**Warehouse inventory scanning vehicle: product brief**

**Who and why**
- We count stock for warehouse owners and build our own field equipment. Counting by hand takes whole weekends.
- We need a driverless vehicle that follows floor tape at night and reads the RFID tags of cartons on both sides of the aisle.

**Goals**
- One pass reads from the floor to about 2 m. The angle of each antenna can be set by hand, from 15° down to 20° up.
- At least 0.7 m/s. Aisles are dead ends, so it must run back out without turning.
- 8 hours on a charge at 90 W average, 24 V.
- Counts sent live over 4G.
- Room for 6 kg of further equipment.

**Must fit**
- Our four panel antennas: 445 mm square, 25 mm thick, 1.8 kg; four M6 studs in a 60 mm square, centred 80 mm off the middle; TNC socket.
- Our four-port reader: 280 x 150 x 120 mm, 2.8 kg.
- Magnetic tape and 13.56 MHz floor cards, already laid.

**Limits**
- Length 1,250 mm, height 1,600 mm, width 1,050 mm at any antenna setting.
- Below 250 mm, at most 480 mm wide: rack guards stand close to the tape.
- Mass 95 kg, for two people and a van ramp.
- Dry, dusty concrete with joints and dips to 5 mm and ramps to 3 %.

**Safety and service**
- People may cross the aisle: it must stop before it reaches them. Assessed to ISO 3691-4 before first use.
- With a flat battery, one person moves it without tools.
- One person changes the battery without disturbing the antennas.

**Volume, cost, making**
- 60 a year.
- Build cost 8,000 euros without antennas and reader.
- Made in our sheet-metal and welding shop with its small machine room. Two fitters; at most 5,000 euros of dedicated tooling.

## Design

**What the aisle asks for**

The vehicle is narrow at the floor, wide at carton height and tall. The parts as drawn come to 83 kg, and I allow 1 kg for the leads. With the 6 kg allowance I design for 90 kg; a round 75 kg for the vehicle would put the load on the castors a fifth too low. Rolling takes about 39 N (an estimate to be tested), a 3 % ramp 90 × 9.81 × 0.03 = 26 N, and a start at 0.5 m/s² another 45 N. That is 110 N. The harder case is a 5 mm step under a small castor.

**A narrow hull with the panels above the rack guards**

The rack guards allow 480 mm. The hull is 420 mm wide and the front bumper 435 mm, which leaves 22 mm on each side for steering error. A hull at the full 480 mm would stand more firmly but leave nothing for tape wander.

Battery, drives and electrics don't fit side by side in that width, so they lie in line: electrics in the nose, drives in the middle, battery in the tail. Two bulkheads divide the bays.

**Two tiers of antennas**

Four panels in one row would all read the same height. I put two on each side, one above the other. The lower pivots are 606 mm above the floor and the upper ones 1,075 mm. A motor lift could do the same with fewer panels, but it costs more and reads one tier at a time.

The lower pair stands wide because the equipment rack is behind it. Tilted 20° down, a panel's lower edge swings in to 216 mm from the middle, 26 mm outside the rack posts and 6 mm outside the foot bar's plugs. The upper pair has no rack beside it and sits closer to the post.

Each panel hangs in a folded steel fork that rises outward by 12°. A pivot bolt and a second bolt in an arc slot clamp its bracket to one cheek. The slot's ends stop the tilt at 20° down and 25° up. The other cheek has 1.5 mm of play and carries a shoulder screw, so clamping doesn't spring the fork.

**The mast against a push**

The mast is welded from 38.1 x 1.6 mm square steel tube, with a slimmer 31.75 mm tube in the middle below. Pushed fore and aft at the upper crossbar, the vehicle tips at 84 × 9.81 × 355 / 1,058 = 276 N, with its weight taken over the axle and the castors' swivels as the tipping line; castors that trail outward add about 6 %. At the foot of the single post that gives 276 × 0.45 = 124 N m, or about 47 MPa. The vehicle tips long before the tube yields.

**Two driven wheels that stay on the floor**

One steered drive wheel would need a steering motor and would have to supply all the thrust. Two driven wheels on the middle axle steer by their difference in speed and run equally well both ways. A guide sensor hangs at each end, and the leading one steers.

With four castors there are six wheels. Fixed drive wheels would hang free over a dip, so each slides ±10 mm on two 12 mm rods. A spring of 2.2 mm wire with 11 coils has about 2.34 N/mm; squeezed by 34 mm it gives 80 N. Two springs and about 5.5 kg of carrier, gearmotor and wheel press each tyre down with about 213 N. The pair carries 426 N of 883 N, or 48 %.

The castors carry 457 N. If half is on the front pair, climbing 5 mm with a 25 mm wheel radius takes 0.75 × 229 = 172 N. With rolling that is 211 N, or 7.9 N m at each 150 mm wheel. With a 3 % ramp it is 237 N, 8.9 N m and a grip of 237 / 426 = 0.56, doubtful in dust. A 0.32 N m motor through 30:1 gives 9.6 N m before losses; I rate it at 8 N m, 16 N m peak. The reducer is good for 20 N m. At 100 rpm the speed is 0.785 m/s.

The wheel shaft runs in two 6204 bearings in a milled aluminium carrier, which keeps wheel load off the reducer. The rods stand in seats bored after the hull is welded, in one set-up, because welding moves the floor and the rods have only 0.08 mm of play in their bushes.

**Stopping before and after contact**

A laser safety scanner at each end would take a large share of the 8,000 euros. I use infrared sensors, one in the nose and two in the tail, with a 450 mm stop zone that reaches past the panels. With 0.1 s of delay and 3.3 m/s² of braking, the vehicle stops in 0.079 + 0.093 = 0.172 m. That asks for a friction of 297 / 426 = 0.70. Half of that, in dust, makes it 0.079 + 0.187 = 0.266 m.

With anything within 1.2 m, it creeps at 0.15 m/s and stops in 18 mm. The hollow contact edges have 23 mm of overtravel, so at creep a touch is taken up by rubber; on half the grip it is 22 mm, which leaves only 1 mm, so creep should be slower. A safety relay reads edges, zones and both stop buttons.

At 160 mm above the floor, a zone wider than the panels also catches the rack guards, which may stand 240 mm from the tape. Two safety laser scanners must replace the infrared sensors at each end, one with a low field between the guards and one looking above them across the panels; the four will probably break the 8,000 euros.

**Moving it dead, and changing the battery**

The motors have spring brakes. Behind the mast's uprights a star knob on an M8 screw draws each carrier up: 12 mm of gap and 4 mm of lift are 12.8 turns. It then rolls on its castors, at about 221 N each if they share the 90 kg evenly, against a rating of 40 kg. Over a dip two may carry it all, 441 N each against 392 N, and a 5 mm joint then takes 0.75 × 441 = 331 N of push: larger, stronger wheels are needed.

The pack holds 24 × 40 = 960 Wh, and eight hours at 90 W take 720 Wh. It slides out through a tail door with four screws.

**Made by cutting, folding and welding**

A moulded body would exceed the tooling limit. Skins are 1.52 mm DC01; the floor and top frame are 4.76 mm S235, thick enough to tap. They are laser-cut, welded and powder-coated. The deck is 6.35 mm aluminium, about 4.3 kg; steel of that thickness would weigh about 12.5 kg, and high up. The wheel guards are printed. The computer's hood is rotationally moulded in HDPE and is the only part that needs its own mould.

Motors, reducers, wheels, castors, contact edges, battery and controls are bought, except for our own controller board. The rack is sawn from slotted profile.

**Leads past moving parts**

Power leads run through trimmed windows in the bulkheads. The lower antenna leads hang in free loops, so the panels can tilt. The upper ones run down behind the post in open clips, into which they press with plugs fitted. A 4G whip stands on the mast.

**Building and reaching it**

The hull is welded, bored and coated. Bumpers, castors and floor sensors go on, then the drive units, built on the bench, drop in from above. Wheels go on from the sides, behind screwed covers. Electrics, battery, console and deck follow, then mast and panels.

**Check against the brief**

- Length 1,096 mm, height 1,407 mm: met.
- Width 918 mm at full upward tilt, 705 mm as set: met.
- Width below 250 mm: 435 mm, met. The panels stay above 300 mm.
- Mass 84 kg, or 90 kg with the 6 kg allowance: met as an estimate, to be weighed.
- Speed 0.785 m/s, both ways: the drives reach it, but not met between rack guards, which the zones catch.
- 8 hours at 90 W, 24 V: the pack suffices, with 75 % used; but ratings of about 80 W and 39 × 0.785 = 31 W of rolling exceed 90 W, so the average draw has to be worked out, then measured.
- Tilt 20° down to 25° up: met.
- 6 kg allowance: it is in the wheel and castor loads, but reader and hood fill the deck; a shelf on the rack must be drawn.
- Antennas: met, on their own studs. Reader: its size fits; its screw holes are assumed and must be measured. Tape, floor cards and 4G: equipment fitted, to be tested.
- 5 mm joints and 3 % ramps: torque and travel suffice, but grip calls for larger wheels than the castors'; climbing to be tested.
- Dust: open; the vents by the electrics need filters, which the model lacks.
- Reading from the floor to 2 m: to be tested.
- Stopping before a person: not met until safety scanners replace the infrared sensors. It takes 172 mm by calculation, against a 450 mm zone that reaches about 370 mm past the rear bumper; to be tested on dusty floors.
- ISO 3691-4: open. Infrared sensors are not safety scanners, and at full speed the contact edges alone don't protect. The assessment may restrict it to closed aisles.
- Moving it with a flat battery: no tools needed, but not met over 5 mm joints until larger wheels replace the castors; push to be tested.
- Battery change: met; the antennas stay in place.
- 60 a year with two fitters: suited by the processes, build time to be tested.
- Build cost and tooling: not costed. The fixed mast, hand-set tilts and cut-sheet hull serve them; four scanners probably overrun the build cost. Both must be costed, and the buyer asked, before release.

The main weakness is the narrow stance. A steady side push of 84 × 9.81 × 158 / 1,058 = 123 N at the upper crossbar tips it, and less if the castors have swung inward. Omni wheels, which don't swing, must replace the castors close to the skirt, with ballast low down within the 95 kg, which leave 5 kg for the ballast and for what the four scanners and the omni wheels add. The side push this withstands has to be worked out and tested, and so have braking and climbing. The panels also overhang the contact edges, so only the infrared zones guard them, and those look along 160 mm above the floor, below the panels.

The model that follows still has the infrared sensors and the castors, and lacks the ballast. Two points above all hold up its release:
- the scanners' fields, at the floor and across the panels, and their price
- the stance against a side push, with the omni wheels' size and rating

design.py (build123d, millimetres) builds the pieces and their assembly, and ends with product, the parts list, where each made piece names the folder of its shop programs. Its other words: bodies: what moves as one, the first standing still; joins: how the copies of a body hold; joints: a tree, each at 0 in the pose drawn; stops: copies that meet at the end of a range; couples: gears, screws, belts and cables; rolls: how it runs on the floor; springs: their two ends; cables: drawn only; order: each copy with the way it comes from, and how far; show: about six seconds of the product at work; along: threaded on before the wire is fixed; yearly: how many are made in a year; spec: the ratings, loads, sizes and flows of such a product; drives: what moves each axis; tools: tool points with their payload; tolerances: datums, sizes and fits that matter, by piece. Part 1 of 4:

FILE: design.py
"""Tape-guided stocktaking AGV with four UHF RFID panels. The nose points to -y; the origin lies under the drive axle."""
import math

from build123d import *


# Stock thicknesses
SKIN = 1.52
SHEET = 1.9
STOUT = 3.04
HEAVY = 4.76
THICK = 6.35
TAB_PLAY = 0.2
CLEAR = {3: 3.4, 4: 4.5, 6: 6.6, 8: 9}  # clearance holes, ISO 273
CLINCH = {4: (5.4, 7.9, 2), 6: (8.7, 11, 4)}  # self-clinching nuts: hole, body and height
PITCH = {3: 0.5, 4: 0.7, 6: 1, 8: 1.25}

# Hull
BODY_W = 420
NOSE_Y = -502
TAIL_Y = 470
SKIRT_Z = 30
TOP_Z = 267
NOSE_R = 620
NOSE_ARC = 16  # half the angle of the bow
NOSE_CENTRE = NOSE_Y + NOSE_R
CORNER_R = 50
TAIL_R = 16
NOSE_SEAM, TAIL_SEAM = -380, 420
FLOOR_Z = 70
FLOOR_TOP = FLOOR_Z + HEAVY
RIM = 19  # width of the top frame
BULKHEAD_Y = 130  # outer faces
CROSS_W = 32  # cross members of the top frame
TAB_X, TAB_W = 70, 30  # the bulkheads' tabs in the floor
SIDE_WINDOW = (125, 105, 120, 110)  # x, height over the floor, width, height
MID_WINDOW = (0, 138, 90, 76)
VENT = (-270, 150, 6, 60, 14, 8)  # y, z, width, length, pitch, count
ARCH_W, ARCH_Z, COVER_W, COVER_H = 168, 160, 204, 142  # wheel arch and its cover
COVER_SCREWS = [(y, z) for y in (-93, 93) for z in (46, 156)]
TRIM_SHORT = 32  # edge trim on a window's sill is this much shorter than the window
WINDOW_W, WINDOW_H, WINDOW_Z = 82, 50, 160
PANE_ARC, PANE_H, PANE_T, PANE_SCREW_ANGLE = 5, 60, 2, 4.35
HATCH_W, HATCH_Z = 176, (72, 240)
DOOR_W, DOOR_H, DOOR_Z = 216, 186, 163
DOOR_SCREWS = [(x, z) for x in (-98, 98) for z in (90, 236)]
TAIL_X = 150  # an obstacle sensor on each side of the door
FITTING_PITCH, FITTING_Z = 42, 226  # two fittings over each sensor
RELEASE_AT, CHARGE_AT, BREAKER_AT, REAR_STOP_AT = [(s * TAIL_X + v * FITTING_PITCH / 2, FITTING_Z) for s in (-1, 1) for v in (-1, 1)]
REAR_WINDOW = (68, 38)

# Bumpers: hollow safety edges that switch at the tip
BUMPER_Z, BUMPER_H, BUMPER_DEEP, BUMPER_ARC = 86, 48, 48, 19
BUMPER_TAPER, BUMPER_EDGE = 4, 10
BUMPER_WALL, BUMPER_WEB, BUMPER_HOLLOW, BUMPER_END = 2.5, 2, 26, 3
EDGE_RAIL_H, EDGE_RAIL_T, EDGE_RAIL_BASE, EDGE_RAIL_LIP, EDGE_RAIL_SLOT = 24, 9, 5, 1.5, 12  # the C-rail
BUMPER_SCREW_ANGLES = (-14, -5, 5, 14)
STRIP_H, STRIP_T, STRIP_LEAD_ANGLE, STRIP_HOLE = 14, 6, 11, 9
BROW_Z, BROW_Y = BUMPER_Z - BUMPER_H / 2, -425  # ahead of this the skirt ends at the bumper's lower edge
TOE_H, TOE_OUT, TOE_ARC, TOE_EDGE = 30, 10, 20, 6  # the toe edge under the bumper: height, reach past the bow, half its angle, edge radius
TOE_R, TOE_Z, TOE_LEAD_IN = NOSE_R + TOE_OUT - BUMPER_DEEP, SKIRT_Z + TOE_H / 2, 22
REAR_BUMPER_Z, REAR_BUMPER_H, REAR_BUMPER_L, REAR_BUMPER_SCREW_XS = 49, 38, BODY_W - 2 * TAIL_R, (-160, -50, 50, 160)
REAR_BUMPER_DEEP, REAR_BUMPER_CORE = 76, 18  # pressed home, it still stands 11 beyond the tail's stop button; the bore in its stiff root
# Each edge: radius of its seat and half its angle (0 on the straight tail), z, height, depth, edge radius
EDGES = {"front": (NOSE_R, BUMPER_ARC, BUMPER_Z, BUMPER_H, BUMPER_DEEP, BUMPER_EDGE), "rear": (0, 0, REAR_BUMPER_Z, REAR_BUMPER_H, REAR_BUMPER_DEEP, BUMPER_EDGE),
         "toe": (TOE_R, TOE_ARC, TOE_Z, TOE_H, BUMPER_DEEP, TOE_EDGE)}
REAR_LEAD_X, REAR_LEAD_Y = 116, 440  # where the leads of rear bumper and rear guide sensor rise through the floor

# Console
CONSOLE_INSET, CONSOLE_REAR = 7, -128
CONSOLE_TOP = TOP_Z + SHEET
CONSOLE_SCREWS = [(x, -137) for x in (-188, -153, 153, 188)]
SCREEN_AT, SCREEN, SCREEN_CUT, SCREEN_GLASS = (-45, -326), (200, 146, 6), (192, 138), (154, 86)
SCREEN_DEEP, SCREEN_CLAMP_X, SCREEN_CLAMP_Y = 30, 60, 60
CONTROL_X, CONTROL_HOLE = 129, 22.3  # IEC 60947-5-1 panel hole
LAMP_Y, RESET_Y, START_Y, STOP_Y = -197, -277, -335, -418
LAMP_D, LAMP_H = 46, 16
SWITCH_AT, SWITCH, SWITCH_CUT, SWITCH_PITCH = (0, -194), (52, 27, 4), (27, 20), 40
GAUGE_AT, GAUGE, GAUGE_CUT, GAUGE_GLASS, GAUGE_PITCH = (0, -454), (116, 36, 4), (84, 26), (78, 17), 102

# Deck
DECK_FRONT = CONSOLE_REAR + 1
DECK_TOP = TOP_Z + THICK
DECK_SCREWS = [(x, y) for x in (-200, 200) for y in (-29 + 110 * k for k in (1, 2, 3, 4))] + [(x, -85) for x in (-200, 200)]
DECK_CABLE_AT, BAR_CABLE_AT = (-100, 338), (-152, 20)

# Running gear, all
AXLE_Z, WHEEL_D, WHEEL_W, TREAD = 75, 150, 40, 6
DOVETAIL_W, DOVETAIL_DEEP, DOVETAIL_PITCH = 8, 2, 18  # the grooves that key the tread to the rim
CARRIER_X, CARRIER_T, CARRIER_BOSS, CARRIER_W, CARRIER_FILLET = 100, 44, 80, 156, 10
TRAVEL = 10  # of the suspension, each way
CLIP_T, CLIP_GROOVE, CLIP_SLOT = 1, 11.5, 1.1  # DIN 471 12 x 1
SPOT_D, SPOT_DEEP = 26, 0.3  # the rod's bare, spot-faced seat in the floor
COLLAR_D, COLLAR_T, ROOT_R = 22.225, 5, 0.8  # the rod's foot, as thick as its bar
ROD_Z = FLOOR_TOP - SPOT_DEEP
BUFFER_D, BUFFER_BORE, BUFFER_T = 22, 11.6, 5
BUFFER_Z = ROD_Z + COLLAR_T
BUSH_D, BUSH_OVER, BUSH_L, BUSH_FLANGE, BUSH_FLANGE_T = 18, 0.04, 20, 24, 3
GUIDE_L = 60
WING_LOW = BUFFER_Z + BUFFER_T + TRAVEL + BUSH_FLANGE_T - AXLE_Z
WING_TOP = WING_LOW + GUIDE_L
NOTCH_W, NOTCH_Z = 40, 40
ROD_D, ROD_PLAY, ROD_Y = 12, 0.08, 62.5
ROD_TAP, ROD_FREE = 24, 11  # the screw's first length runs free in the rod, so that it has room to stretch
SPIGOT_D, SPIGOT_PLAY, SPIGOT_L = 10, 0.04, 3.5  # the rod's pilot in the floor
ROD_POSITION = 0.04  # the zone in which the pilots' holes and the bushes' bores lie
ROD_FLATS, ROD_FLATS_L = 10, 8  # for the spanner that holds the rod
ROD_X = CARRIER_X + CARRIER_T / 2
SPRING_D, SPRING_WIRE, SPRING_COILS, SPRING_L, SPRING_FREE = 23, 2.2, 11, 75, 109
SPRING_Z = AXLE_Z + WING_TOP + BUSH_FLANGE_T
SLEEVE_D, SLEEVE_BORE, SLEEVE_FLANGE_T = 16, 12.2, 2  # the stop sleeve guides the spring and ends the travel upward
SLEEVE_L = SLEEVE_FLANGE_T + SPRING_L - TRAVEL
ROD_SLIDE_L = SPRING_Z + TRAVEL - ROD_Z
BRIDGE_W, BRIDGE_T, BRIDGE_LEG, BRIDGE_FOOT = 38.1, 3, 85, 112  # flat bar
BRIDGE_H = SPRING_Z + SPRING_L + SLEEVE_FLANGE_T - FLOOR_TOP
BRIDGE_HOLE, BRIDGE_FLOAT = 12.1, 0.5  # under a bump the bridge springs up this far, and the rods' circlips take the rest
CLIP_Z = SPOT_DEEP + BRIDGE_H + BRIDGE_T + BRIDGE_FLOAT
ROD_END = CLIP_Z + CLIP_T + 2 + ROD_FLATS_L
BRIDGE_SCREWS = [(x, y) for x in (-10, 10) for y in (-102, 102)]
LIFT_Y, LIFT_HOLE, LIFT_STUD, LIFT_TAP, KNOB_D, KNOB_H, KNOB_HUB = 30, 12, 145, 29, 40, 26, 18  # a hand screw draws each wheel off the floor
LIFT_GAP, LIFT = TRAVEL + 2, 4  # under the knob when running; under the tyre when lifted
LIFT_Z = DECK_TOP + THICK + LIFT_GAP
GUARD_R, GUARD_T, GUARD_W, GUARD_SKIRT, GUARD_HOLE, GUARD_TAP = 81, 2, 62, 26, 40, 8
GUARD_SCREWS = [(y, -10) for y in (-32, 32)]
BEARING_BORE, BEARING_D, BEARING_W, BEARING_RING = 20, 47, 14, 28.6  # 6204-2RS C3
BEARING_X = (4, 27)  # from the carrier's inner face
SEAT_D, SEAT_DEEP, SEAT_LIP = BEARING_D - 0.01, BEARING_X[1] + BEARING_W, 40
SEAT_BAND, JOURNAL_BAND = (-0.008, 0.017), (-0.008, 0.005)  # 47 K7 and 20 k6, about the sizes as drawn
LEAD_IN = 0.5
OUTPUT_FROM, OUTPUT_TO, SHAFT_STEP = -56, -3, -2  # the reducer's hollow shaft floats on its key, clear of the step
SHAFT_FROM, SHAFT_TO, SHAFT_TAIL_D, SHAFT_COLLAR_D, SHAFT_PLAY, JOURNAL_OVER, SHAFT_TAP = -55, 69, 15, 25, 0.02, 0.01, 20
GEAR_KEY, WHEEL_KEY = (-19, 5, 25, 3), (55, 6, 20, 3.5)  # place, width, length, depth; DIN 6885 A
WHEEL_WASHER, ROD_WASHER = 4, 3  # DIN 6340
HUB_D = WHEEL_D - 2 * TREAD
HUB_NOSE_D, HUB_BOSS_D, HUB_RIM_X, HUB_WEB_X, HUB_RECESS_D, HUB_KEYWAY = 28, 36, 50, 70, 124, 12.8
HUB_HOLE_D, HUB_HOLE_R, HUB_HOLES = 24, 40, 6
WHEEL_X = CARRIER_X + HUB_RIM_X + WHEEL_W / 2
REDUCER_W, REDUCER_TOP, REDUCER_BOLTS, REDUCER_GRIP, REDUCER_TAP, RATIO = 74, 55, 60, 50, 13, 30
MOTOR_OFF, MOTOR_D, MOTOR_L, MOTOR_FLANGE, MOTOR_PCD, BRAKE_L, ENCODER_L = 38, 58, 70, 7, 70, 25, 18
MOTOR_X, MOTOR_Z, MOTOR_FLAT = CARRIER_X - MOTOR_OFF, AXLE_Z + REDUCER_TOP, 3
CASTORS = [(x, y) for y in (-370, 355) for x in (-158, 158)]  # as far out as they can swivel inside the skirt
CASTOR_D, CASTOR_W, CASTOR_PLATE, CASTOR_T, CASTOR_HOLES, CASTOR_TRAIL = 50, 20, 60, 2, 48, 23

# Supply and controls, all
BATTERY = (150, 323, 140)
PAD, PAD_Z = (100, 30, 12), 110  # foam, squeezed 30 % when the door is shut
BATTERY_Y = (BULKHEAD_Y + TAIL_Y) / 2
STRAP_YS, STRAP_W, STRAP_T, STRAP_PLAY, STRAP_SCREW_X, STRAP_FOOT = (200, 330), 31.75, 2, 1.5, 92, 102
RUNNER_X, RUNNER_FROM, RUNNER_FLARE, RUNNER_TO = BATTERY[0] / 2 + 1, 176, 420, 466  # the battery's side guides; their mouth is wider than the hatch
RUNNER_TOP = FLOOR_TOP + THICK
TRAY_Y, TRAY, TRAY_LIFT = -282, (360, 256), 8
TRAY_TOP = FLOOR_TOP + TRAY_LIFT + STOUT
TRAY_SCREWS = [(x, y) for x in (-168, 168) for y in (-262,)] + [(x, y) for x in (-30, 30) for y in (-400,)] + [(0, -164)]
DRIVER_X, DRIVER_Y, DRIVER, DRIVER_PITCH = 105, -200, (104, 76, 34), 114
HORN_AT, HORN_PITCH = (0, -215), 46
BOARD_AT, BOARD, STANDOFF_L = (-95, -335), (150, 100, 1.6), 12
BOARD_HOLES = [(x, s * y) for x, y in ((-69, 44), (0, 34), (69, 44)) for s in (-1, 1)]
BOARD_Z = FLOOR_TOP + TRAY_LIFT + STANDOFF_L
SOCKET_PITCH, SOCKET_Y, MICRO_FIT_H = 18, 44, 10
SOCKET_ROWS = (("reset", "start", "obstacle", "guide", "screen", "card", "safety"), ("bar", "yellow", "red", "horn", "computer", "drives", "supply"))
SOCKETS = {name: ((k - 3) * SOCKET_PITCH, side * SOCKET_Y) for row, side in zip(SOCKET_ROWS, (-1, 1)) for k, name in enumerate(row)}
SOCKETS |= {"right rear": (-69, 21), "left rear": (-69, 3), "rear guide": (-69, -16)}
RAIL_AT, RAIL_L, RAIL_H, RAIL_PITCH = (82, -335), 190, 7.5, 178  # EN 60715 top-hat rail, 35 x 7.5
# The modules on it: x, width, length, height
PRECHARGE, PRECHARGE_RELAY, CONTACTOR = (4, 18, 80, 66), (17, 6.2, 90, 74), (39, 36, 58, 60)
RELAY, CONVERTER, TERMINALS = (80, 45, 96, 90), (120.5, 35, 90, 55), (153.5, 30, 70, 42)
BREAKER, BREAKER_BUSH = (38, 34, 42), 12
SENSOR, SENSOR_REAR, SENSOR_PITCH = (76, 52, 46), -444, 50
SENSOR_FOOT = 16  # from the bracket's upright to its screws
SENSOR_PLACES = [Pos(0, SENSOR_REAR), *[Pos(x, TAIL_Y - SKIN - 1 - SENSOR[1]) * Rot(0, 0, 180) for x in (-TAIL_X, TAIL_X)]]
GUIDE_YS, GUIDE, GUIDE_PITCH, GUIDE_LEAD_X = (-418, 400), (188, 44, 17), 168, 56
CARD_Y, CARD, CARD_PITCH, CARD_LEAD_Y = -190, (110, 96, 20), 94, -146
HANGER_L, STANDOFF_STUD, STANDOFF_FLATS = 20, 8, 7
STANDOFF_TAP = {TRAY_LIFT: 6.5, HANGER_L: 8}

# Mast
TUBE, TUBE_WALL, TUBE_R = 38.1, 1.6, 3
SLIM_TUBE = 31.75
MAST_Y, UPRIGHT_X = -29, 119
FOOT_PLATE_W, FOOT_PLATE_REAR = 280, 114
MAST_BOLTS = [(x, y) for x in (-UPRIGHT_X, UPRIGHT_X) for y in (10, 100)]
FOOT_BAR_L = 414
FOOT_BAR_Z = DECK_TOP + THICK + TUBE / 2
LOW_BAR_Z, LOW_BAR_L, TOP_BAR_Z, TOP_BAR_L = 589, 438, 1058, 196
UPRIGHT_L = LOW_BAR_Z - FOOT_BAR_Z - TUBE
POST_L = TOP_BAR_Z - LOW_BAR_Z - TUBE
WAY_D, VENT_D = 20, 6  # cable way in the deck and vents of the tubes
MAST_CLIP, MAST_CLIP_WALL, POST_CLIP_ZS, MIDDLE_CLIP_Z = (18, 8, 20), 1.5, (1000, 820, 640), 430  # the upper leads run down behind the posts
FORK_RISE, FORK_H, FORK_L, FORK_SQUARE, FORK_TIP, PIVOT_X = 12, 92, 96, 72, 20, 80
BRACKET_W, BRACKET_OFF, BRACKET_SQUARE, BRACKET_TIP, CLAMP_R, BOLT_HOLE, TILT_NUT_HOLE = 94, 24, 30, 16, 46, 8.4, 10.5
FORK_PLAY = 1.5  # at the free cheek, for paint and bending tolerance
SHOULDER_D, SHOULDER_L, SHOULDER_PLAY = 13, 6, 0.4  # the pivot screw in the free cheek
TILT_RANGE = (-20, 25)  # a panel's elevation
# side, height and length of the crossbar, elevation as set, turn of the panel on its studs
AERIALS = [(-1, LOW_BAR_Z, LOW_BAR_L, -4, 0), (1, LOW_BAR_Z, LOW_BAR_L, 1, 0), (-1, TOP_BAR_Z, TOP_BAR_L, -6.5, -90), (1, TOP_BAR_Z, TOP_BAR_L, 4.5, 90)]
COAX_D, LABEL, LABEL_AT, LABEL_LEAN = 6.5, (40, 30), (42, 45, 1203), 14
WHIP_BASE, WHIP_D = 62, 11
WHIP_L = 330
WLAN_Y, WLAN_PITCH, WLAN_ROD = -62, 66, 108

# RFID panel
PANEL, PANEL_R, STUD_OFF, STUD_PITCH, FEED_X = 445, 8, 80, 60, 108
RADOME, RADOME_H, RADOME_DRAFT, RADOME_R, RADOME_EDGE = 405, 21, 8, 20, 4
PANEL_BACK, RADOME_T = 2, 1.8
RIM_SCREW_R, RIM_SCREW_PITCH = 213, 142
STUDS = [(x * STUD_PITCH / 2, STUD_OFF + y * STUD_PITCH / 2) for x in (-1, 1) for y in (-1, 1)]
RIM_SCREWS = [(x, y) for k in (-1, 0, 1) for s in (-1, 1) for x, y in ((k * RIM_SCREW_PITCH, s * RIM_SCREW_R), (s * RIM_SCREW_R, k * RIM_SCREW_PITCH))]
TNC_D, TNC_PITCH = 11.1, 0.907  # TNC coupling, 7/16-28 UNEF

# Rack and reading equipment
PROFILE, SLOT, SLOT_LIP, SLOT_ROOM, PROFILE_CORE, PROFILE_BORE, PROFILE_TAP = 30, 8.2, 2.2, 16.5, 12, 6.8, 20  # 30 x 30, slot 8
RACK_X, RACK_YS, RACK_H = 175, (45, 440), 197
CROSS_RAIL_Z, SIDE_RAIL_Z = 182, 169  # over the deck
RAIL_WASHER = 2  # wide enough to bear on the profile's solid corners
GUSSET, GUSSET_W, GUSSET_T, GUSSET_HOLE_AT = 28, 20, 4, 18  # corner brackets at the feet of the front posts
READER, READER_Y = (280, 150, 120), 197
READER_SCREWS = [(x, y) for x in (-149, 149) for y in (-40, 40)]
PORT_XS, PORT_Z = (-57, -19, 19, 57), 28
HOOD, HOOD_Y, HOOD_SHOULDER, HOOD_EDGE, HOOD_DRAFT = (296, 130, 205), 357, 48, 16, 1
SCOOP, SCOOP_Y, SCOOP_LEAN, SCOOP_EDGE = (160, 40, 16), -10, 30, 6  # the hand recess at its floor
HOOD_WALL, HOOD_PLAY, HOOD_FOOT, HOOD_ARCH = 3, 0.6, 6, (220, 34)  # the moulded wall runs up to the play thicker
HOOD_VENT_D, HOOD_VENT_PITCH, HOOD_VENT_ZS = 10, 24, (30, 140)
HOOD_SCREW_Y, HOOD_SCREW_Z, HOOD_FOOT_X = 28, 22, 124
COMPUTER, COMPUTER_Y, COMPUTER_PITCH = (150, 56, 120), 382, 166
LIGHT_BAR, LIGHT_BAR_Z = (16, 7, 100), 55

UP, DOWN, FRONT, REAR, LEFT, RIGHT = (0, 0, 1), (0, 0, -1), (0, -1, 0), (0, 1, 0), (-1, 0, 0), (1, 0, 0)
BASE = (Align.CENTER, Align.CENTER, Align.MIN)
HANG = (Align.CENTER, Align.CENTER, Align.MAX)
CUT = Mode.SUBTRACT
SIDES = (-1, 1)


def sin(degrees):
    return math.sin(math.radians(degrees))


def cos(degrees):
    return math.cos(math.radians(degrees))


def pair(pitch, x=0, y=0):
    """Two places, pitch apart along x."""
    return [(x + s * pitch / 2, y) for s in SIDES]


def facing(point, way):
    """A place whose z axis points that way."""
    return Location(Plane(point, z_dir=way))


def on_nose(angle, radius, z):
    """A place on the bow, its z axis pointing outward."""
    return Location(Plane((radius * sin(angle), NOSE_CENTRE - radius * cos(angle), z), (cos(angle), sin(angle), 0), (sin(angle), -cos(angle), 0)))


def on_tail(x, z, out=0):
    """A place on the tail, its z axis pointing outward."""
    return Location(Plane((x, TAIL_Y + out, z), LEFT, REAR))


def plan(inset, front=NOSE_Y, rear=TAIL_Y):
    """The hull's outline, drawn in by inset, between two values of y."""
    half, corner_x = BODY_W / 2 - inset, BODY_W / 2 - CORNER_R
    flat = (corner_x - (NOSE_R - CORNER_R) * sin(NOSE_ARC)) / cos(NOSE_ARC)
    bow = Vector((NOSE_R - inset) * sin(NOSE_ARC), NOSE_CENTRE - (NOSE_R - inset) * cos(NOSE_ARC))
    corner = bow + Vector(cos(NOSE_ARC), sin(NOSE_ARC)) * flat
    side = Vector(half, corner.Y + (CORNER_R - inset) * cos(NOSE_ARC))
    with BuildSketch() as outline:
        with BuildLine():
            ThreePointArc((-bow.X, bow.Y), (0, NOSE_Y + inset), bow)
            for s in SIDES:
                Line((s * bow.X, bow.Y), (s * corner.X, corner.Y))
                RadiusArc((s * corner.X, corner.Y), (s * half, side.Y), -s * (CORNER_R - inset))
            FilletPolyline((half, side.Y), (half, TAIL_Y - inset), (-half, TAIL_Y - inset), (-half, side.Y), radius=max(TAIL_R - inset, 5))
        make_face()
        with Locations((0, (front + rear) / 2)):
            Rectangle(2 * BODY_W, rear - front + 2 * (front == NOSE_Y and rear == TAIL_Y), mode=Mode.INTERSECT)
    return outline.sketch


def folded(points, thickness):
    """The section of a strip folded along these points of its middle plane, with an inner radius of one thickness."""
    with BuildSketch() as section:
        with BuildLine():
            FilletPolyline(*points, radius=1.5 * thickness)
        trace(line_width=thickness)
    return section.sketch


def bowed(section, arc, mode=Mode.ADD):
    """A section, given as (radius, height), swung about the bow's centre by arc to each side."""
    start = Plane((0, NOSE_CENTRE, 0), (-sin(arc), -cos(arc), 0), (-cos(arc), sin(arc), 0))
    return revolve(start * section, Axis((0, NOSE_CENTRE, 0), UP), 2 * arc, mode=mode)


def band(radius, thickness, height, z=0):
    with BuildSketch() as section:
        with Locations((radius + thickness / 2, z)):
            Rectangle(thickness, height)
    return section.sketch


def turned(points):
    """A solid of revolution about z from (radius, z) points."""
    with BuildPart() as solid:
        with BuildSketch(Plane.XZ):
            Polygon(*points, align=None)
        revolve(axis=Axis.Z)
    return solid.part


def drill(places, diameter):
    """Through holes along z in the part being built."""
    with BuildSketch() as holes:
        with Locations(*places):
            Circle(diameter / 2)
    extrude(holes.sketch, amount=THICK + 1, mode=CUT)


# Hull


def castor_screws():
    return [(x + u * CASTOR_HOLES / 2, y + v * CASTOR_HOLES / 2) for x, y in CASTORS for u in SIDES for v in SIDES]


def bridge_screws():
    return [(s * ROD_X + x, y) for s in SIDES for x, y in BRIDGE_SCREWS]


def strap_screws():
    return [(s * STRAP_SCREW_X, y) for y in STRAP_YS for s in SIDES]


def hanger_screws():
    return [p for y in GUIDE_YS for p in pair(GUIDE_PITCH, y=y)] + pair(CARD_PITCH, y=CARD_Y)


def sensor_feet():
    return [tuple((place * Pos(x, y)).position)[:2] for place in SENSOR_PLACES for x, y in pair(SENSOR_PITCH, y=SENSOR_FOOT)]


def floor_leads():
    toe = on_nose(STRIP_LEAD_ANGLE, TOE_R - TOE_LEAD_IN, 0).position
    return [(GUIDE_LEAD_X, GUIDE_YS[0]), (0, CARD_LEAD_Y), *pair(2 * REAR_LEAD_X, y=REAR_LEAD_Y), (toe.X, toe.Y)]


def make_floor_plate(rod_seats=True):
    with BuildPart() as floor:
        extrude(plan(SKIN), amount=HEAVY)
        with BuildSketch() as bay:  # carriers and reducers hang through; the wheels come off sideways
            with Locations(*pair(2 * WHEEL_X + WHEEL_W)):
                Rectangle(2 * WHEEL_W + 15, ARCH_W)
            with Locations(*pair(CARRIER_X - REDUCER_W - 5 + WHEEL_X)):
                Rectangle(WHEEL_X - CARRIER_X + REDUCER_W + 5, CARRIER_BOSS + 8)
            fillet(bay.vertices(), 4)
        extrude(amount=HEAVY, mode=CUT)
        with BuildSketch():
            with Locations(*[p for s in SIDES for p in pair(2 * TAB_X, y=s * (BULKHEAD_Y - SKIN / 2))]):
                Rectangle(TAB_W + 2 * TAB_PLAY, HEAVY)
            with Locations((0, TRAY_Y - 10)):  # air for the electrics
                RectangleRounded(200, 120, 15)
            with Locations((0, BATTERY_Y)):
                RectangleRounded(BATTERY[0] - 50, BATTERY[1] - 70, 15)
            with Locations(*pair(2 * TAIL_X, y=BATTERY_Y - 65)):
                RectangleRounded(60, 150, 15)
        extrude(amount=HEAVY, mode=CUT)
        drill(castor_screws(), CLINCH[6][0])
        drill(bridge_screws() + strap_screws() + hanger_screws() + TRAY_SCREWS + sensor_feet(), 4)
        drill(floor_leads(), 12)
        if rod_seats:  # bored and spot-faced in one set-up, in the welded hull
            drill(RODS, SPIGOT_D)  # H7
            with Locations(*[(x, y, HEAVY) for x, y in RODS]):
                Cylinder(SPOT_D / 2, SPOT_DEEP, align=HANG, mode=CUT)
    return floor.part


def make_bulkhead():
    high = TOP_Z - HEAVY - FLOOR_TOP
    with BuildPart() as bulkhead:
        with BuildSketch() as outline:
            Rectangle(BODY_W - 2 * SKIN, high, align=(Align.CENTER, Align.MIN))
            chamfer(outline.vertices(), 8)  # clear of the long seams
            with Locations(*pair(2 * TAB_X)):
                Rectangle(TAB_W, 2 * STOUT)
            with Locations(*pair(2 * SIDE_WINDOW[0], y=SIDE_WINDOW[1])):
                RectangleRounded(*SIDE_WINDOW[2:], 15, mode=CUT)
            with Locations(MID_WINDOW[:2]):
                RectangleRounded(*MID_WINDOW[2:], 15, mode=CUT)
        extrude(amount=SKIN)
    return bulkhead.part


def make_side_skin():
    y, z, width, length, pitch, count = VENT
    with BuildPart() as skin:
        with BuildSketch():
            with Locations((NOSE_SEAM, SKIRT_Z)):
                Rectangle(TAIL_SEAM - NOSE_SEAM, TOP_Z - SKIRT_Z, align=Align.MIN)
            with Locations((y, z)), GridLocations(pitch, 0, count, 1):
                SlotOverall(length, width, rotation=90, mode=CUT)
            RectangleRounded(ARCH_W, 2 * ARCH_Z, 30, mode=CUT)
        extrude(amount=SKIN)
        drill(COVER_SCREWS, CLINCH[4][0])
    return skin.part


def make_wheel_cover():
    with BuildPart() as cover:
        with BuildSketch():
            with Locations((0, SKIRT_Z + COVER_H / 2)):
                RectangleRounded(COVER_W, COVER_H, 8)
        extrude(amount=SKIN)
        drill(COVER_SCREWS, CLEAR[4])
    return cover.part


def make_nose_skin():
    with BuildPart() as skin:
        extrude(Pos(Z=SKIRT_Z) * (plan(0, rear=NOSE_SEAM) - plan(SKIN)), amount=TOP_Z - SKIRT_Z, dir=UP)
        with BuildSketch(Plane.YZ):  # open for the toe edge
            Polygon((NOSE_Y, SKIRT_Z), (BROW_Y + BROW_Z - SKIRT_Z, SKIRT_Z), (BROW_Y, BROW_Z), (NOSE_Y, BROW_Z), align=None)
        extrude(amount=BODY_W, both=True, mode=CUT)
        with BuildSketch(Plane(on_nose(0, NOSE_R, WINDOW_Z))):
            RectangleRounded(WINDOW_W, WINDOW_H, 2)
        extrude(amount=10, both=True, mode=CUT)
        for angles, z, d in (((-PANE_SCREW_ANGLE, PANE_SCREW_ANGLE), WINDOW_Z, CLEAR[3]), (BUMPER_SCREW_ANGLES, BUMPER_Z, CLEAR[4]), ((STRIP_LEAD_ANGLE,), BUMPER_Z, STRIP_HOLE)):
            with Locations(*[on_nose(a, NOSE_R, z) for a in angles]):
                Cylinder(d / 2, 10, mode=CUT)
    return skin.part


def make_toe_plate():
    """It hangs under the floor plate and carries the toe edge."""
    with BuildPart() as plate:
        bowed(band(TOE_R - SKIN, SKIN, FLOOR_Z - SKIRT_Z, (FLOOR_Z + SKIRT_Z) / 2), TOE_ARC)
        with Locations(*edge_screws("toe")):
            Cylinder(CLEAR[4] / 2, 10, mode=CUT)
        with Locations(edge_lead("toe")):
            Cylinder(STRIP_HOLE / 2, 10, mode=CUT)
    return plate.part


def make_tail_skin():
    with BuildPart() as skin:
        extrude(Pos(Z=SKIRT_Z) * (plan(0, front=TAIL_SEAM) - plan(SKIN)), amount=TOP_Z - SKIRT_Z, dir=UP)
        with BuildSketch(Plane.XZ.offset(-TAIL_Y)):
            with Locations((0, sum(HATCH_Z) / 2)):
                RectangleRounded(HATCH_W, HATCH_Z[1] - HATCH_Z[0], 6)
            with Locations(*DOOR_SCREWS):
                Circle(CLINCH[4][0] / 2)
            with Locations(CHARGE_AT, REAR_STOP_AT, RELEASE_AT):
                Circle(CONTROL_HOLE / 2)
            with Locations(BREAKER_AT):
                Circle(BREAKER_BUSH / 2 + 0.2)
            with Locations(*pair(2 * TAIL_X, y=WINDOW_Z)):
                RectangleRounded(*REAR_WINDOW, 4)
            with Locations(*[(x, REAR_BUMPER_Z) for x in REAR_BUMPER_SCREW_XS]):
                Circle(CLEAR[4] / 2)
            with Locations((REAR_LEAD_X, REAR_BUMPER_Z)):
                Circle(STRIP_HOLE / 2)
        extrude(amount=SKIN, mode=CUT)
    return skin.part


def make_top_frame():
    with BuildPart() as frame:
        with BuildSketch() as outline:
            add(plan(SKIN))
            add(plan(RIM), mode=CUT)
            with Locations(*[(0, s * BULKHEAD_Y) for s in SIDES]):
                Rectangle(BODY_W - RIM, CROSS_W)
            with Locations(*pair(GAUGE_PITCH + 2, y=GAUGE_AT[1] - 14)):  # ears for the console's front screws
                RectangleRounded(16, 44, 5)
        extrude(amount=HEAVY)
        drill(DECK_SCREWS + CONSOLE_SCREWS, 4)
        drill(pair(GAUGE_PITCH, *GAUGE_AT), 3)
    return frame.part


def control_places():
    return [(-CONTROL_X, LAMP_Y), (CONTROL_X, LAMP_Y), (CONTROL_X, RESET_Y), (CONTROL_X, START_Y), (CONTROL_X, STOP_Y)]


def make_console_plate():
    with BuildPart() as console:
        extrude(plan(CONSOLE_INSET, rear=CONSOLE_REAR), amount=SHEET)
        with BuildSketch():
            for at, size in ((SCREEN_AT, SCREEN_CUT), (SWITCH_AT, SWITCH_CUT), (GAUGE_AT, GAUGE_CUT)):
                with Locations(at):
                    RectangleRounded(*size, 1)
        extrude(amount=SHEET, mode=CUT)
        drill(control_places(), CONTROL_HOLE)
        drill(CONSOLE_SCREWS, CLEAR[4])
        drill(pair(GAUGE_PITCH, *GAUGE_AT), CLEAR[3])
        drill(pair(SWITCH_PITCH, *SWITCH_AT), CLEAR[3])
    return console.part


def rack_posts():
    return [(s * RACK_X, y) for y in RACK_YS for s in SIDES]


def gusset_screws():
    return pair(2 * RACK_X, y=RACK_YS[0] - PROFILE / 2 - GUSSET_HOLE_AT)


def kit_screws():
    """Reader and hood on the deck."""
    return [(x, READER_Y + y) for x, y in READER_SCREWS] + [(s * HOOD_FOOT_X, HOOD_Y + v * HOOD_SCREW_Y) for s in SIDES for v in SIDES] + pair(COMPUTER_PITCH, y=COMPUTER_Y)


def make_deck_plate():
    with BuildPart() as deck:
        extrude(plan(0, front=DECK_FRONT), amount=THICK)
        drill(DECK_SCREWS, CLEAR[4])
        drill(MAST_BOLTS, TILT_NUT_HOLE)
        drill(rack_posts(), CLEAR[8])
        drill(gusset_screws(), CLINCH[6][0])
        drill(pair(2 * ROD_X, y=LIFT_Y), LIFT_HOLE)
        drill(kit_screws(), 4)
        drill([DECK_CABLE_AT], WAY_D)
        drill([BAR_CABLE_AT], 12)
    return deck.part


def make_battery_door():
    with BuildPart() as door:
        with BuildSketch():
            RectangleRounded(DOOR_W, DOOR_H, 8)
        extrude(amount=SKIN)
        drill([(x, z - DOOR_Z) for x, z in DOOR_SCREWS], CLEAR[4])
    return door.part


def hat(foot, leg, inside, thickness):
    """The middle line of a bar bent to a hat."""
    low, high = thickness / 2, inside + thickness / 2
    return [(-foot, low), (-leg, low), (-leg, high), (leg, high), (leg, low), (foot, low)]


def strap_line():
    return hat(STRAP_FOOT, BATTERY[0] / 2 + STRAP_PLAY + 1.5 * STRAP_T, BATTERY[2] + STRAP_PLAY - THICK, STRAP_T)


def make_battery_strap():
    with BuildPart() as strap:
        extrude(Plane.XZ * folded(strap_line(), STRAP_T), amount=STRAP_W / 2, both=True)
        drill(pair(2 * STRAP_SCREW_X), CLEAR[4])
    return strap.part


def make_battery_guide():
    """The right one; turned over, it is the left."""
    mouth = HATCH_W / 2 + 2
    with BuildPart() as guide:
        with BuildSketch() as outline:
            Polygon((RUNNER_X, RUNNER_FROM), (STRAP_FOOT, RUNNER_FROM), (STRAP_FOOT, RUNNER_TO), (mouth, RUNNER_TO), (RUNNER_X, RUNNER_FLARE), align=None)
            fillet(outline.vertices(), 3)
        extrude(amount=THICK)
        drill([(STRAP_SCREW_X, y) for y in STRAP_YS], CLEAR[4])
        drill([(GUIDE_PITCH / 2, GUIDE_YS[1])], 6)  # room for the stud of the guide sensor's standoff
    return guide.part


def make_battery_pad():
    with BuildPart() as pad:
        with BuildSketch():
            RectangleRounded(*PAD[:2], 6)
        extrude(amount=PAD[2])
    return pad.part


def edge_run(section, edge, short=0, mode=Mode.ADD):
    """A section, given as (outward, height), run along the bow or the tail to this much short of the edge's ends."""
    radius, arc, z = EDGES[edge][:3]
    if not radius:
        return extrude(Plane.YZ * Pos(TAIL_Y, z) * section, amount=REAR_BUMPER_L / 2 - short, both=True, mode=mode)
    return bowed(Pos(radius, z) * section, arc - math.degrees(short / radius), mode)


def edge_screws(edge):
    radius, _, z = EDGES[edge][:3]
    return [on_nose(a, radius, z) for a in BUMPER_SCREW_ANGLES] if radius else [on_tail(x, z) for x in REAR_BUMPER_SCREW_XS]


def edge_lead(edge):
    radius, _, z = EDGES[edge][:3]
    return on_nose(STRIP_LEAD_ANGLE, radius, z) if radius else on_tail(REAR_LEAD_X, z)


def strip_back(edge):
    """From the edge's seat to its contact strip."""
    return EDGES[edge][4] - BUMPER_WALL - STRIP_T


def edge_rail_section():
    with BuildSketch() as section:
        Rectangle(EDGE_RAIL_T, EDGE_RAIL_H, align=(Align.MIN, Align.CENTER))
        with Locations((EDGE_RAIL_BASE, 0)):
            Rectangle(EDGE_RAIL_T - EDGE_RAIL_BASE - EDGE_RAIL_LIP, EDGE_RAIL_H - 2 * EDGE_RAIL_LIP, align=(Align.MIN, Align.CENTER), mode=CUT)
            Rectangle(EDGE_RAIL_T, EDGE_RAIL_SLOT, align=(Align.MIN, Align.CENTER), mode=CUT)
    return section.sketch


def make_bumper_rail(edge="front"):
    with BuildPart() as rail:
        edge_run(edge_rail_section(), edge, BUMPER_END)
        with Locations(*edge_screws(edge)):
            Cylinder(4 / 2, 2 * EDGE_RAIL_T, mode=CUT)
        with Locations(edge_lead(edge)):
            Cylinder(STRIP_HOLE / 2 + 1.4, 2 * EDGE_RAIL_T, mode=CUT)
    return rail.part


def bumper_section(edge, wall=0):
    """The outline or, with a wall, the hollow behind the switching chamber."""
    high, deep, rounding = EDGES[edge][3:]
    web = strip_back(edge) - BUMPER_WEB
    back, tip = (web - BUMPER_HOLLOW, web) if wall else (0, deep)
    root, crown = [high / 2 - wall - BUMPER_TAPER * out / deep for out in (back, tip)]
    with BuildSketch() as section:
        Polygon((back, -root), (tip, -crown), (tip, crown), (back, root), align=None)
        fillet(section.vertices().group_by(Axis.X)[-1], wall or rounding)
    return section.sketch


def make_bumper(edge="front"):
    """Its T-foot lies in the C-rail, and the contact strip in a chamber at the tip, with the hollow as overtravel behind it."""
    with BuildSketch() as rooms:
        add([edge_rail_section(), bumper_section(edge, BUMPER_WALL), band(strip_back(edge), STRIP_T, STRIP_H)])
        if edge == "rear":
            with Locations(((EDGE_RAIL_T + strip_back(edge) - BUMPER_WEB - BUMPER_HOLLOW) / 2, 0)):
                Circle(REAR_BUMPER_CORE / 2)
    with BuildPart() as bumper:
        edge_run(bumper_section(edge), edge)
        edge_run(rooms.sketch, edge, BUMPER_END, CUT)
        with Locations(edge_lead(edge)):
            Cylinder(2, strip_back(edge) + 1, align=BASE, mode=CUT)
    return bumper.part


def make_contact_strip(edge="front"):
    with BuildPart() as strip:
        edge_run(band(strip_back(edge), STRIP_T, STRIP_H), edge, BUMPER_END)
    return strip.part


def make_sensor_window():
    radius = NOSE_R - SKIN - PANE_T
    with BuildPart() as pane:
        bowed(band(radius, PANE_T, PANE_H, WINDOW_Z), PANE_ARC)
        with Locations(*[on_nose(s * PANE_SCREW_ANGLE, radius, WINDOW_Z) for s in SIDES]):
            Cylinder(2, 10, mode=CUT)
    return pane.part


def make_sensor_bracket():
    high, foot = WINDOW_Z - FLOOR_TOP, SENSOR_FOOT
    with BuildPart() as bracket:
        extrude(Plane.YZ * folded([(foot + 10, SHEET / 2), (SHEET / 2, SHEET / 2), (SHEET / 2, high + 18)], SHEET), amount=SENSOR[0] / 2, both=True)
        with BuildSketch(Plane.XZ):
            with Locations(*pair(SENSOR_PITCH, y=high)):
                SlotOverall(12, CLEAR[4], rotation=90)  # sets the beam's height
            with Locations((0, high)):
                Circle(9)
        extrude(amount=-SHEET, mode=CUT)
        drill(pair(SENSOR_PITCH, y=foot), CLEAR[4])
    return bracket.part


def tray_screws():
    """Drivers, horn and rail on the electrical plate."""
    return [p for s in SIDES for p in pair(DRIVER_PITCH, s * DRIVER_X, DRIVER_Y)] + pair(HORN_PITCH, *HORN_AT) + pair(RAIL_PITCH, *RAIL_AT)


def board_screws():
    return [(BOARD_AT[0] + x, BOARD_AT[1] + y) for x, y in BOARD_HOLES]


def make_electrical_plate():
    with BuildPart() as tray:
        with BuildSketch():
            with Locations((0, TRAY_Y)):
                RectangleRounded(*TRAY, 10)
        extrude(amount=STOUT)
        drill(TRAY_SCREWS, CLEAR[4])
        drill(tray_screws(), CLINCH[4][0])
        drill(board_screws(), 4.2)  # for M3 clinch standoffs
    return tray.part


def make_controller_board():
    with BuildPart() as board:
        with BuildSketch():
            Rectangle(*BOARD[:2])
            with Locations(*BOARD_HOLES):
                Circle(3.2 / 2, mode=CUT)
        extrude(amount=BOARD[2])
    return board.part


# Drive unit: x runs outward along the axle from the carrier's inner face


def carrier_outline():
    boss, wing, notch = CARRIER_BOSS / 2, CARRIER_W / 2, NOTCH_W / 2
    half = [(boss, -boss), (boss, WING_LOW), (wing, WING_LOW), (wing, WING_TOP), (notch, WING_TOP), (notch, NOTCH_Z)]
    with BuildSketch() as outline:
        Polygon(*half, *[(-y, z) for y, z in reversed(half)], align=None)
        inner = [v for v in outline.vertices() if abs(v.X) < wing - 1 and v.Y < WING_TOP - 1]
        fillet(inner, CARRIER_FILLET)
        fillet([v for v in outline.vertices() if abs(v.X) > wing - 1 or v.Y > WING_TOP - 1], 3)
    return outline.sketch


def make_wheel_carrier():
    seat = SEAT_D / 2
    with BuildPart() as carrier:
        extrude(Plane.YZ * carrier_outline(), amount=CARRIER_T, dir=RIGHT)
        with Locations(Plane.YZ):  # K7 seat for both bearings and the reducer's pilot
            add(turned([(0, 0), (seat + LEAD_IN, 0), (seat, LEAD_IN), (seat, SEAT_DEEP), (SEAT_LIP / 2, SEAT_DEEP), (SEAT_LIP / 2, CARRIER_T), (0, CARRIER_T)]), mode=CUT)
        with Locations(Plane.YZ), GridLocations(REDUCER_BOLTS, REDUCER_BOLTS, 2, 2):
            add(tapped_hole(6, REDUCER_TAP), mode=CUT)
        with Locations(*[(CARRIER_T / 2, s * ROD_Y, WING_LOW) for s in SIDES]):  # H7 bores for the bushes
            r = BUSH_D / 2
            add(turned([(0, 0), (r + LEAD_IN, 0), (r, 0.6 * LEAD_IN), (r, GUIDE_L - LEAD_IN), (r + LEAD_IN, GUIDE_L), (0, GUIDE_L)]), mode=CUT)
        with Locations(*[facing((CARRIER_T / 2, s * LIFT_Y, WING_TOP), DOWN) for s in SIDES]):  # the rear one takes the lift screw
            add(tapped_hole(8, LIFT_TAP), mode=CUT)
        with Locations(*[facing((CARRIER_T, y, z), LEFT) for y, z in GUARD_SCREWS]):
            add(tapped_hole(4, GUARD_TAP), mode=CUT)
    return carrier.part


def tapped_hole(d, depth):
    """A blind thread along +z with the tap drill's hole beyond it."""
    core, end = round(d - PITCH[d] + 0.01, 1) / 2, depth + 4 * PITCH[d]
    return turned([(0, 0), (d / 2, 0), (d / 2, depth), (core, depth), (core, end), (0, end + 0.6 * core)])


def shaft_steps():
    """Diameter and end of each step of the wheel shaft."""
    journal = BEARING_BORE + JOURNAL_OVER
    return [(SHAFT_TAIL_D - SHAFT_PLAY, SHAFT_STEP), (journal, BEARING_X[0] + BEARING_W), (SHAFT_COLLAR_D, BEARING_X[1]), (journal, SEAT_DEEP), (BEARING_BORE - SHAFT_PLAY, SHAFT_TO)]


def make_wheel_shaft():
    (tail, step), (journal, collar_from), (collar, collar_to), (_, seat_from), (seat, end) = [(d / 2, z) for d, z in shaft_steps()]
    with BuildPart() as shaft:
        add(turned([(0, SHAFT_FROM), (tail - 1, SHAFT_FROM), (tail, SHAFT_FROM + 1), (tail, step), (journal - LEAD_IN, step), (journal, step + LEAD_IN), (journal, collar_from), (collar, collar_from),
                    (collar, collar_to), (journal, collar_to), (journal, seat_from), (seat, seat_from + 1), (seat, end - 1), (seat - 1, end), (0, end)]))
        with Locations(facing((0, 0, end), DOWN)):
            add(tapped_hole(8, SHAFT_TAP), mode=CUT)
        for (z, width, length, depth), d in ((GEAR_KEY, SHAFT_TAIL_D), (WHEEL_KEY, BEARING_BORE)):
            with BuildSketch(Plane((d / 2 - depth, 0, z), UP, RIGHT)):
                SlotOverall(length, width)
            extrude(amount=depth + 1, mode=CUT)
    return shaft.part


def rim_line():
    """The rim under the tread, with its two dovetail grooves."""
    rim, half = HUB_D / 2, DOVETAIL_W / 2
    groove = [(rim, -half), (rim - DOVETAIL_DEEP, -half - 1), (rim - DOVETAIL_DEEP, half + 1), (rim, half)]
    return [(rim, HUB_RIM_X), *[(r, HUB_RIM_X + (WHEEL_W + s * DOVETAIL_PITCH) / 2 + z) for s in SIDES for r, z in groove], (rim, HUB_RIM_X + WHEEL_W)]


def hub_profile():
    bore, rim_end = BEARING_BORE / 2, HUB_RIM_X + WHEEL_W
    return [(bore + LEAD_IN, SEAT_DEEP), (HUB_NOSE_D / 2, SEAT_DEEP), (HUB_BOSS_D / 2, SEAT_DEEP + 4), (HUB_BOSS_D / 2, HUB_RIM_X), *rim_line(),
            (HUB_RECESS_D / 2 + 1, rim_end), (HUB_RECESS_D / 2, rim_end - 1), (HUB_RECESS_D / 2, HUB_WEB_X), (bore, HUB_WEB_X), (bore, SEAT_DEEP + LEAD_IN)]


def make_wheel_hub():
    with BuildPart() as hub:
        add(turned(hub_profile()))
        with BuildSketch(Plane.XY.offset(SEAT_DEEP)):
            Rectangle(HUB_KEYWAY, WHEEL_KEY[1], align=(Align.MIN, Align.CENTER))
            with PolarLocations(HUB_HOLE_R, HUB_HOLES, 30):
                Circle(HUB_HOLE_D / 2)
        extrude(amount=WHEEL_W, mode=CUT)
    return hub.part


def make_tyre():
    with BuildPart() as tyre:
        with BuildSketch(Plane.XZ) as section:
            Polygon((WHEEL_D / 2, HUB_RIM_X), (WHEEL_D / 2, HUB_RIM_X + WHEEL_W), *reversed(rim_line()), align=None)
            fillet(section.vertices().group_by(Axis.X)[-1], 4)
        revolve(axis=Axis.Z)
    return tyre.part


def make_wheel_guard():
    """It rides on the carrier and keeps what the tyre lifts off the rods and out of the hull."""
    with BuildPart() as guard:
        for inset, mode in ((0, Mode.ADD), (GUARD_T, CUT)):
            with BuildSketch(Plane.XY.offset(inset)):
                Circle(GUARD_R - inset)
                Rectangle(2 * (GUARD_R - inset), GUARD_R, align=(Align.CENTER, Align.MAX))
            extrude(amount=GUARD_W, mode=mode)
        split(bisect_by=Plane((0, -GUARD_SKIRT, 0), z_dir=REAR))
        drill([(0, 0)], GUARD_HOLE)
        drill(GUARD_SCREWS, CLEAR[4])
    return guard.part


def make_guide_rod():
    """z = 0, the underside of its collar, stands on the spot face in the floor."""
    pilot, slide, collar = (SPIGOT_D - SPIGOT_PLAY) / 2, (ROD_D - ROD_PLAY) / 2, COLLAR_D / 2
    with BuildPart() as rod:
        add(turned([(0, -SPIGOT_L), (pilot - LEAD_IN, -SPIGOT_L), (pilot, LEAD_IN - SPIGOT_L), (pilot, 0), (collar - LEAD_IN, 0), (collar, LEAD_IN), (collar, COLLAR_T), (slide, COLLAR_T),
                    (slide, ROD_END - 1), (slide - 1, ROD_END), (0, ROD_END)]))
        fillet(rod.edges().filter_by(GeomType.CIRCLE).filter_by_position(Axis.Z, COLLAR_T - 0.1, COLLAR_T + 0.1).sort_by(SortBy.RADIUS)[0], ROOT_R)
        with Locations((0, 0, CLIP_Z + CLIP_T - CLIP_SLOT)):
            add(sleeve(CLIP_GROOVE, COLLAR_D, CLIP_SLOT), mode=CUT)
        with Locations((0, 0, -SPIGOT_L)):
            add(tapped_hole(6, ROD_TAP), mode=CUT)
            Cylinder(CLEAR[6] / 2, ROD_FREE, align=BASE, mode=CUT)
        with Locations(*[(0, s * (ROD_FLATS + ROD_D) / 2, ROD_END) for s in SIDES]):
            Box(ROD_D, ROD_D, ROD_FLATS_L, align=HANG, mode=CUT)
    return rod.part


def make_stop_sleeve():
    """z = 0 bears under the bridge, where the spring holds its flange."""
    bore, outer, flange = SLEEVE_BORE / 2, SLEEVE_D / 2, SPRING_D / 2
    return turned([(bore + LEAD_IN, 0), (bore, -LEAD_IN), (bore, LEAD_IN - SLEEVE_L), (bore + LEAD_IN, -SLEEVE_L), (outer - LEAD_IN / 2, -SLEEVE_L), (outer, LEAD_IN / 2 - SLEEVE_L),
                   (outer, -SLEEVE_FLANGE_T), (flange, -SLEEVE_FLANGE_T), (flange, 0)])


def bridge_line():
    return hat(BRIDGE_FOOT, BRIDGE_LEG, BRIDGE_H, BRIDGE_T)

def make_spring_bridge():
    with BuildPart() as bridge:
        extrude(Plane.YZ * folded(bridge_line(), BRIDGE_T), amount=BRIDGE_W / 2, both=True)
        drill(BRIDGE_SCREWS, CLEAR[4])
        with Locations(*[(0, s * ROD_Y, BRIDGE_H) for s in SIDES]):
            Cylinder(BRIDGE_HOLE / 2, BRIDGE_T, align=BASE, mode=CUT)
        with Locations(*[(0, s * LIFT_Y, BRIDGE_H) for s in SIDES]):
            Cylinder(LIFT_HOLE / 2, BRIDGE_T, align=BASE, mode=CUT)
    return bridge.part


def make_lift_knob():
    with BuildPart() as knob:
        with BuildSketch(Plane.XY.offset(KNOB_H / 2)) as star:
            Circle(KNOB_D / 2)
            with PolarLocations(0.56 * KNOB_D, 7):
                Circle(0.15 * KNOB_D, mode=CUT)
            fillet(star.vertices(), 2)
        extrude(amount=KNOB_H / 2)
        with Locations((0, 0, 2)):
            Cylinder(KNOB_HUB / 2, KNOB_H / 2, align=BASE)
            Cylinder(5, KNOB_H / 2, align=BASE, mode=CUT)
    return knob.part


def make_lift_screw():
    """The knob's steel stud; z = 0 is the underside of its collar."""
    return turned(shank(8, LIFT_STUD) + [(KNOB_HUB / 2, 0), (KNOB_HUB / 2, 2), (5, 2), (5, 2 + KNOB_H / 2), (0, 2 + KNOB_H / 2)])


def sleeve(bore, outer, length):
    with BuildPart() as tube:
        Cylinder(outer / 2, length, align=BASE)
        Cylinder(bore / 2, length, align=BASE, mode=CUT)
    return tube.part


def make_suspension_spring():
    """The coil's envelope at its fitted length."""
    return sleeve(SPRING_D - 2 * SPRING_WIRE, SPRING_D, SPRING_L)


def make_rebound_buffer():
    return sleeve(BUFFER_BORE, BUFFER_D, BUFFER_T)


def make_guide_bush():
    bore, outer, flange = ROD_D / 2, (BUSH_D + BUSH_OVER) / 2, BUSH_FLANGE / 2
    return turned([(bore, 0), (flange, 0), (flange, BUSH_FLANGE_T), (outer, BUSH_FLANGE_T), (outer, BUSH_L), (bore, BUSH_L)])


def make_bearing_inner():
    return sleeve(BEARING_BORE, BEARING_RING, BEARING_W)


def make_bearing_outer():
    bore, outer = BEARING_RING / 2 + 0.05, BEARING_D / 2
    return turned([(bore, 0.3), (outer - 4, 0.3), (outer - 4, 0), (outer, 0), (outer, BEARING_W), (outer - 4, BEARING_W), (outer - 4, BEARING_W - 0.3), (bore, BEARING_W - 0.3)])


def make_key(width, length):
    with BuildPart() as key:
        with BuildSketch():
            SlotOverall(length, width)
        extrude(amount=width)
    return key.part


def make_reducer_case():
    with BuildPart() as case:
        with BuildSketch(Plane.YZ) as outline:
            with Locations((0, -CARRIER_BOSS / 2)):
                Rectangle(CARRIER_BOSS, CARRIER_BOSS / 2 + REDUCER_TOP, align=(Align.CENTER, Align.MIN))
            fillet(outline.vertices().group_by(Axis.Y)[0], 10)
        extrude(amount=-REDUCER_W)
        with Locations(Plane.YZ):
            add(sleeve(SEAT_LIP, SEAT_D - 0.05, BEARING_X[0] - 0.3))  # pilot
            Cylinder(12.55, REDUCER_W, align=HANG, mode=CUT)
        with Locations((-MOTOR_OFF, 0, 0)):
            Cylinder(34, 30, rotation=(0, 90, 0), mode=CUT)  # gear room
            Cylinder(8.05, REDUCER_TOP, align=BASE, mode=CUT)
        with Locations((-MOTOR_OFF, 0, REDUCER_TOP)):
            Cylinder(25.02, 3.5, align=HANG, mode=CUT)
            with Locations((0, 0, -11.5)):
                Cylinder(12.05, 7.1, mode=CUT)  # the pinion's bearing
            with PolarLocations(MOTOR_PCD / 2, 4, 45):
                Cylinder(2, 12, align=HANG, mode=CUT)
        with Locations(Plane(Plane.YZ.offset(-REDUCER_W).location)), GridLocations(REDUCER_BOLTS, REDUCER_BOLTS, 2, 2):
            Cylinder(CLEAR[6] / 2, REDUCER_W, align=BASE, mode=CUT)
            Cylinder(5.75, REDUCER_W - REDUCER_GRIP, align=BASE, mode=CUT)
    return case.part


def make_reducer_output():
    """The hollow shaft, located both ways in its own case."""
    with BuildPart() as output:
        add(turned([(SHAFT_TAIL_D / 2, OUTPUT_FROM), (10, OUTPUT_FROM), (10, 2 - REDUCER_W), (12.5, 2 - REDUCER_W), (12.5, -52.8), (17, -52.8), (17, -49), (12.5, -49), (12.5, -31), (20, -31), (32, -29), (32, -23.2), (12.5, -23.2),
                    (12.5, OUTPUT_TO), (SHAFT_TAIL_D / 2, OUTPUT_TO)]))
        Box(SHAFT_TAIL_D / 2 + 2.3, GEAR_KEY[1], REDUCER_W, align=(Align.MIN, Align.CENTER, Align.MAX), mode=CUT)
    return output.part


def make_reducer_pinion():
    with BuildPart() as pinion:
        add(turned([(0, -35), (5.5, -35), (7.5, -23), (8, -20), (8, -15), (12, -15), (12, -8), (8, -8), (8, -4), (4, -4), (4, -20), (0, -20)]))
        with Locations((MOTOR_FLAT, 0, -4)):
            Box(1, 6, 16, align=(Align.MIN, Align.CENTER, Align.MAX))
    return pinion.part


def make_motor_stator():
    with BuildPart() as stator:
        with BuildSketch():
            RectangleRounded(60, 60, 4)
            with PolarLocations(MOTOR_PCD / 2, 4, 45):
                Circle(CLEAR[4] / 2, mode=CUT)
        extrude(amount=MOTOR_FLANGE)
        Cylinder(MOTOR_D / 2, MOTOR_L, align=BASE)
        Cylinder(25, 3, align=HANG)
        with Locations((0, -MOTOR_D / 2, 45)):
            Box(18, 16, 16)  # power plug
        with Locations((0, 0, 14)):
            Cylinder(15.5, 42, align=BASE, mode=CUT)
        Cylinder(4.05, 3 * MOTOR_L, mode=CUT)
    return stator.part


def make_motor_rotor():
    tail = MOTOR_L + BRAKE_L + ENCODER_L - 5
    with BuildPart() as rotor:
        add(turned([(0, -18), (4, -18), (4, 14.2), (15, 17), (15, 53), (4, 55.8), (4, MOTOR_L), (3, MOTOR_L), (3, tail), (0, tail)]))
        with Locations((MOTOR_FLAT, 0, -4)):  # the flat that drives the pinion
            Box(1, 6, 16, align=(Align.MIN, Align.CENTER, Align.MAX), mode=CUT)
    return rotor.part
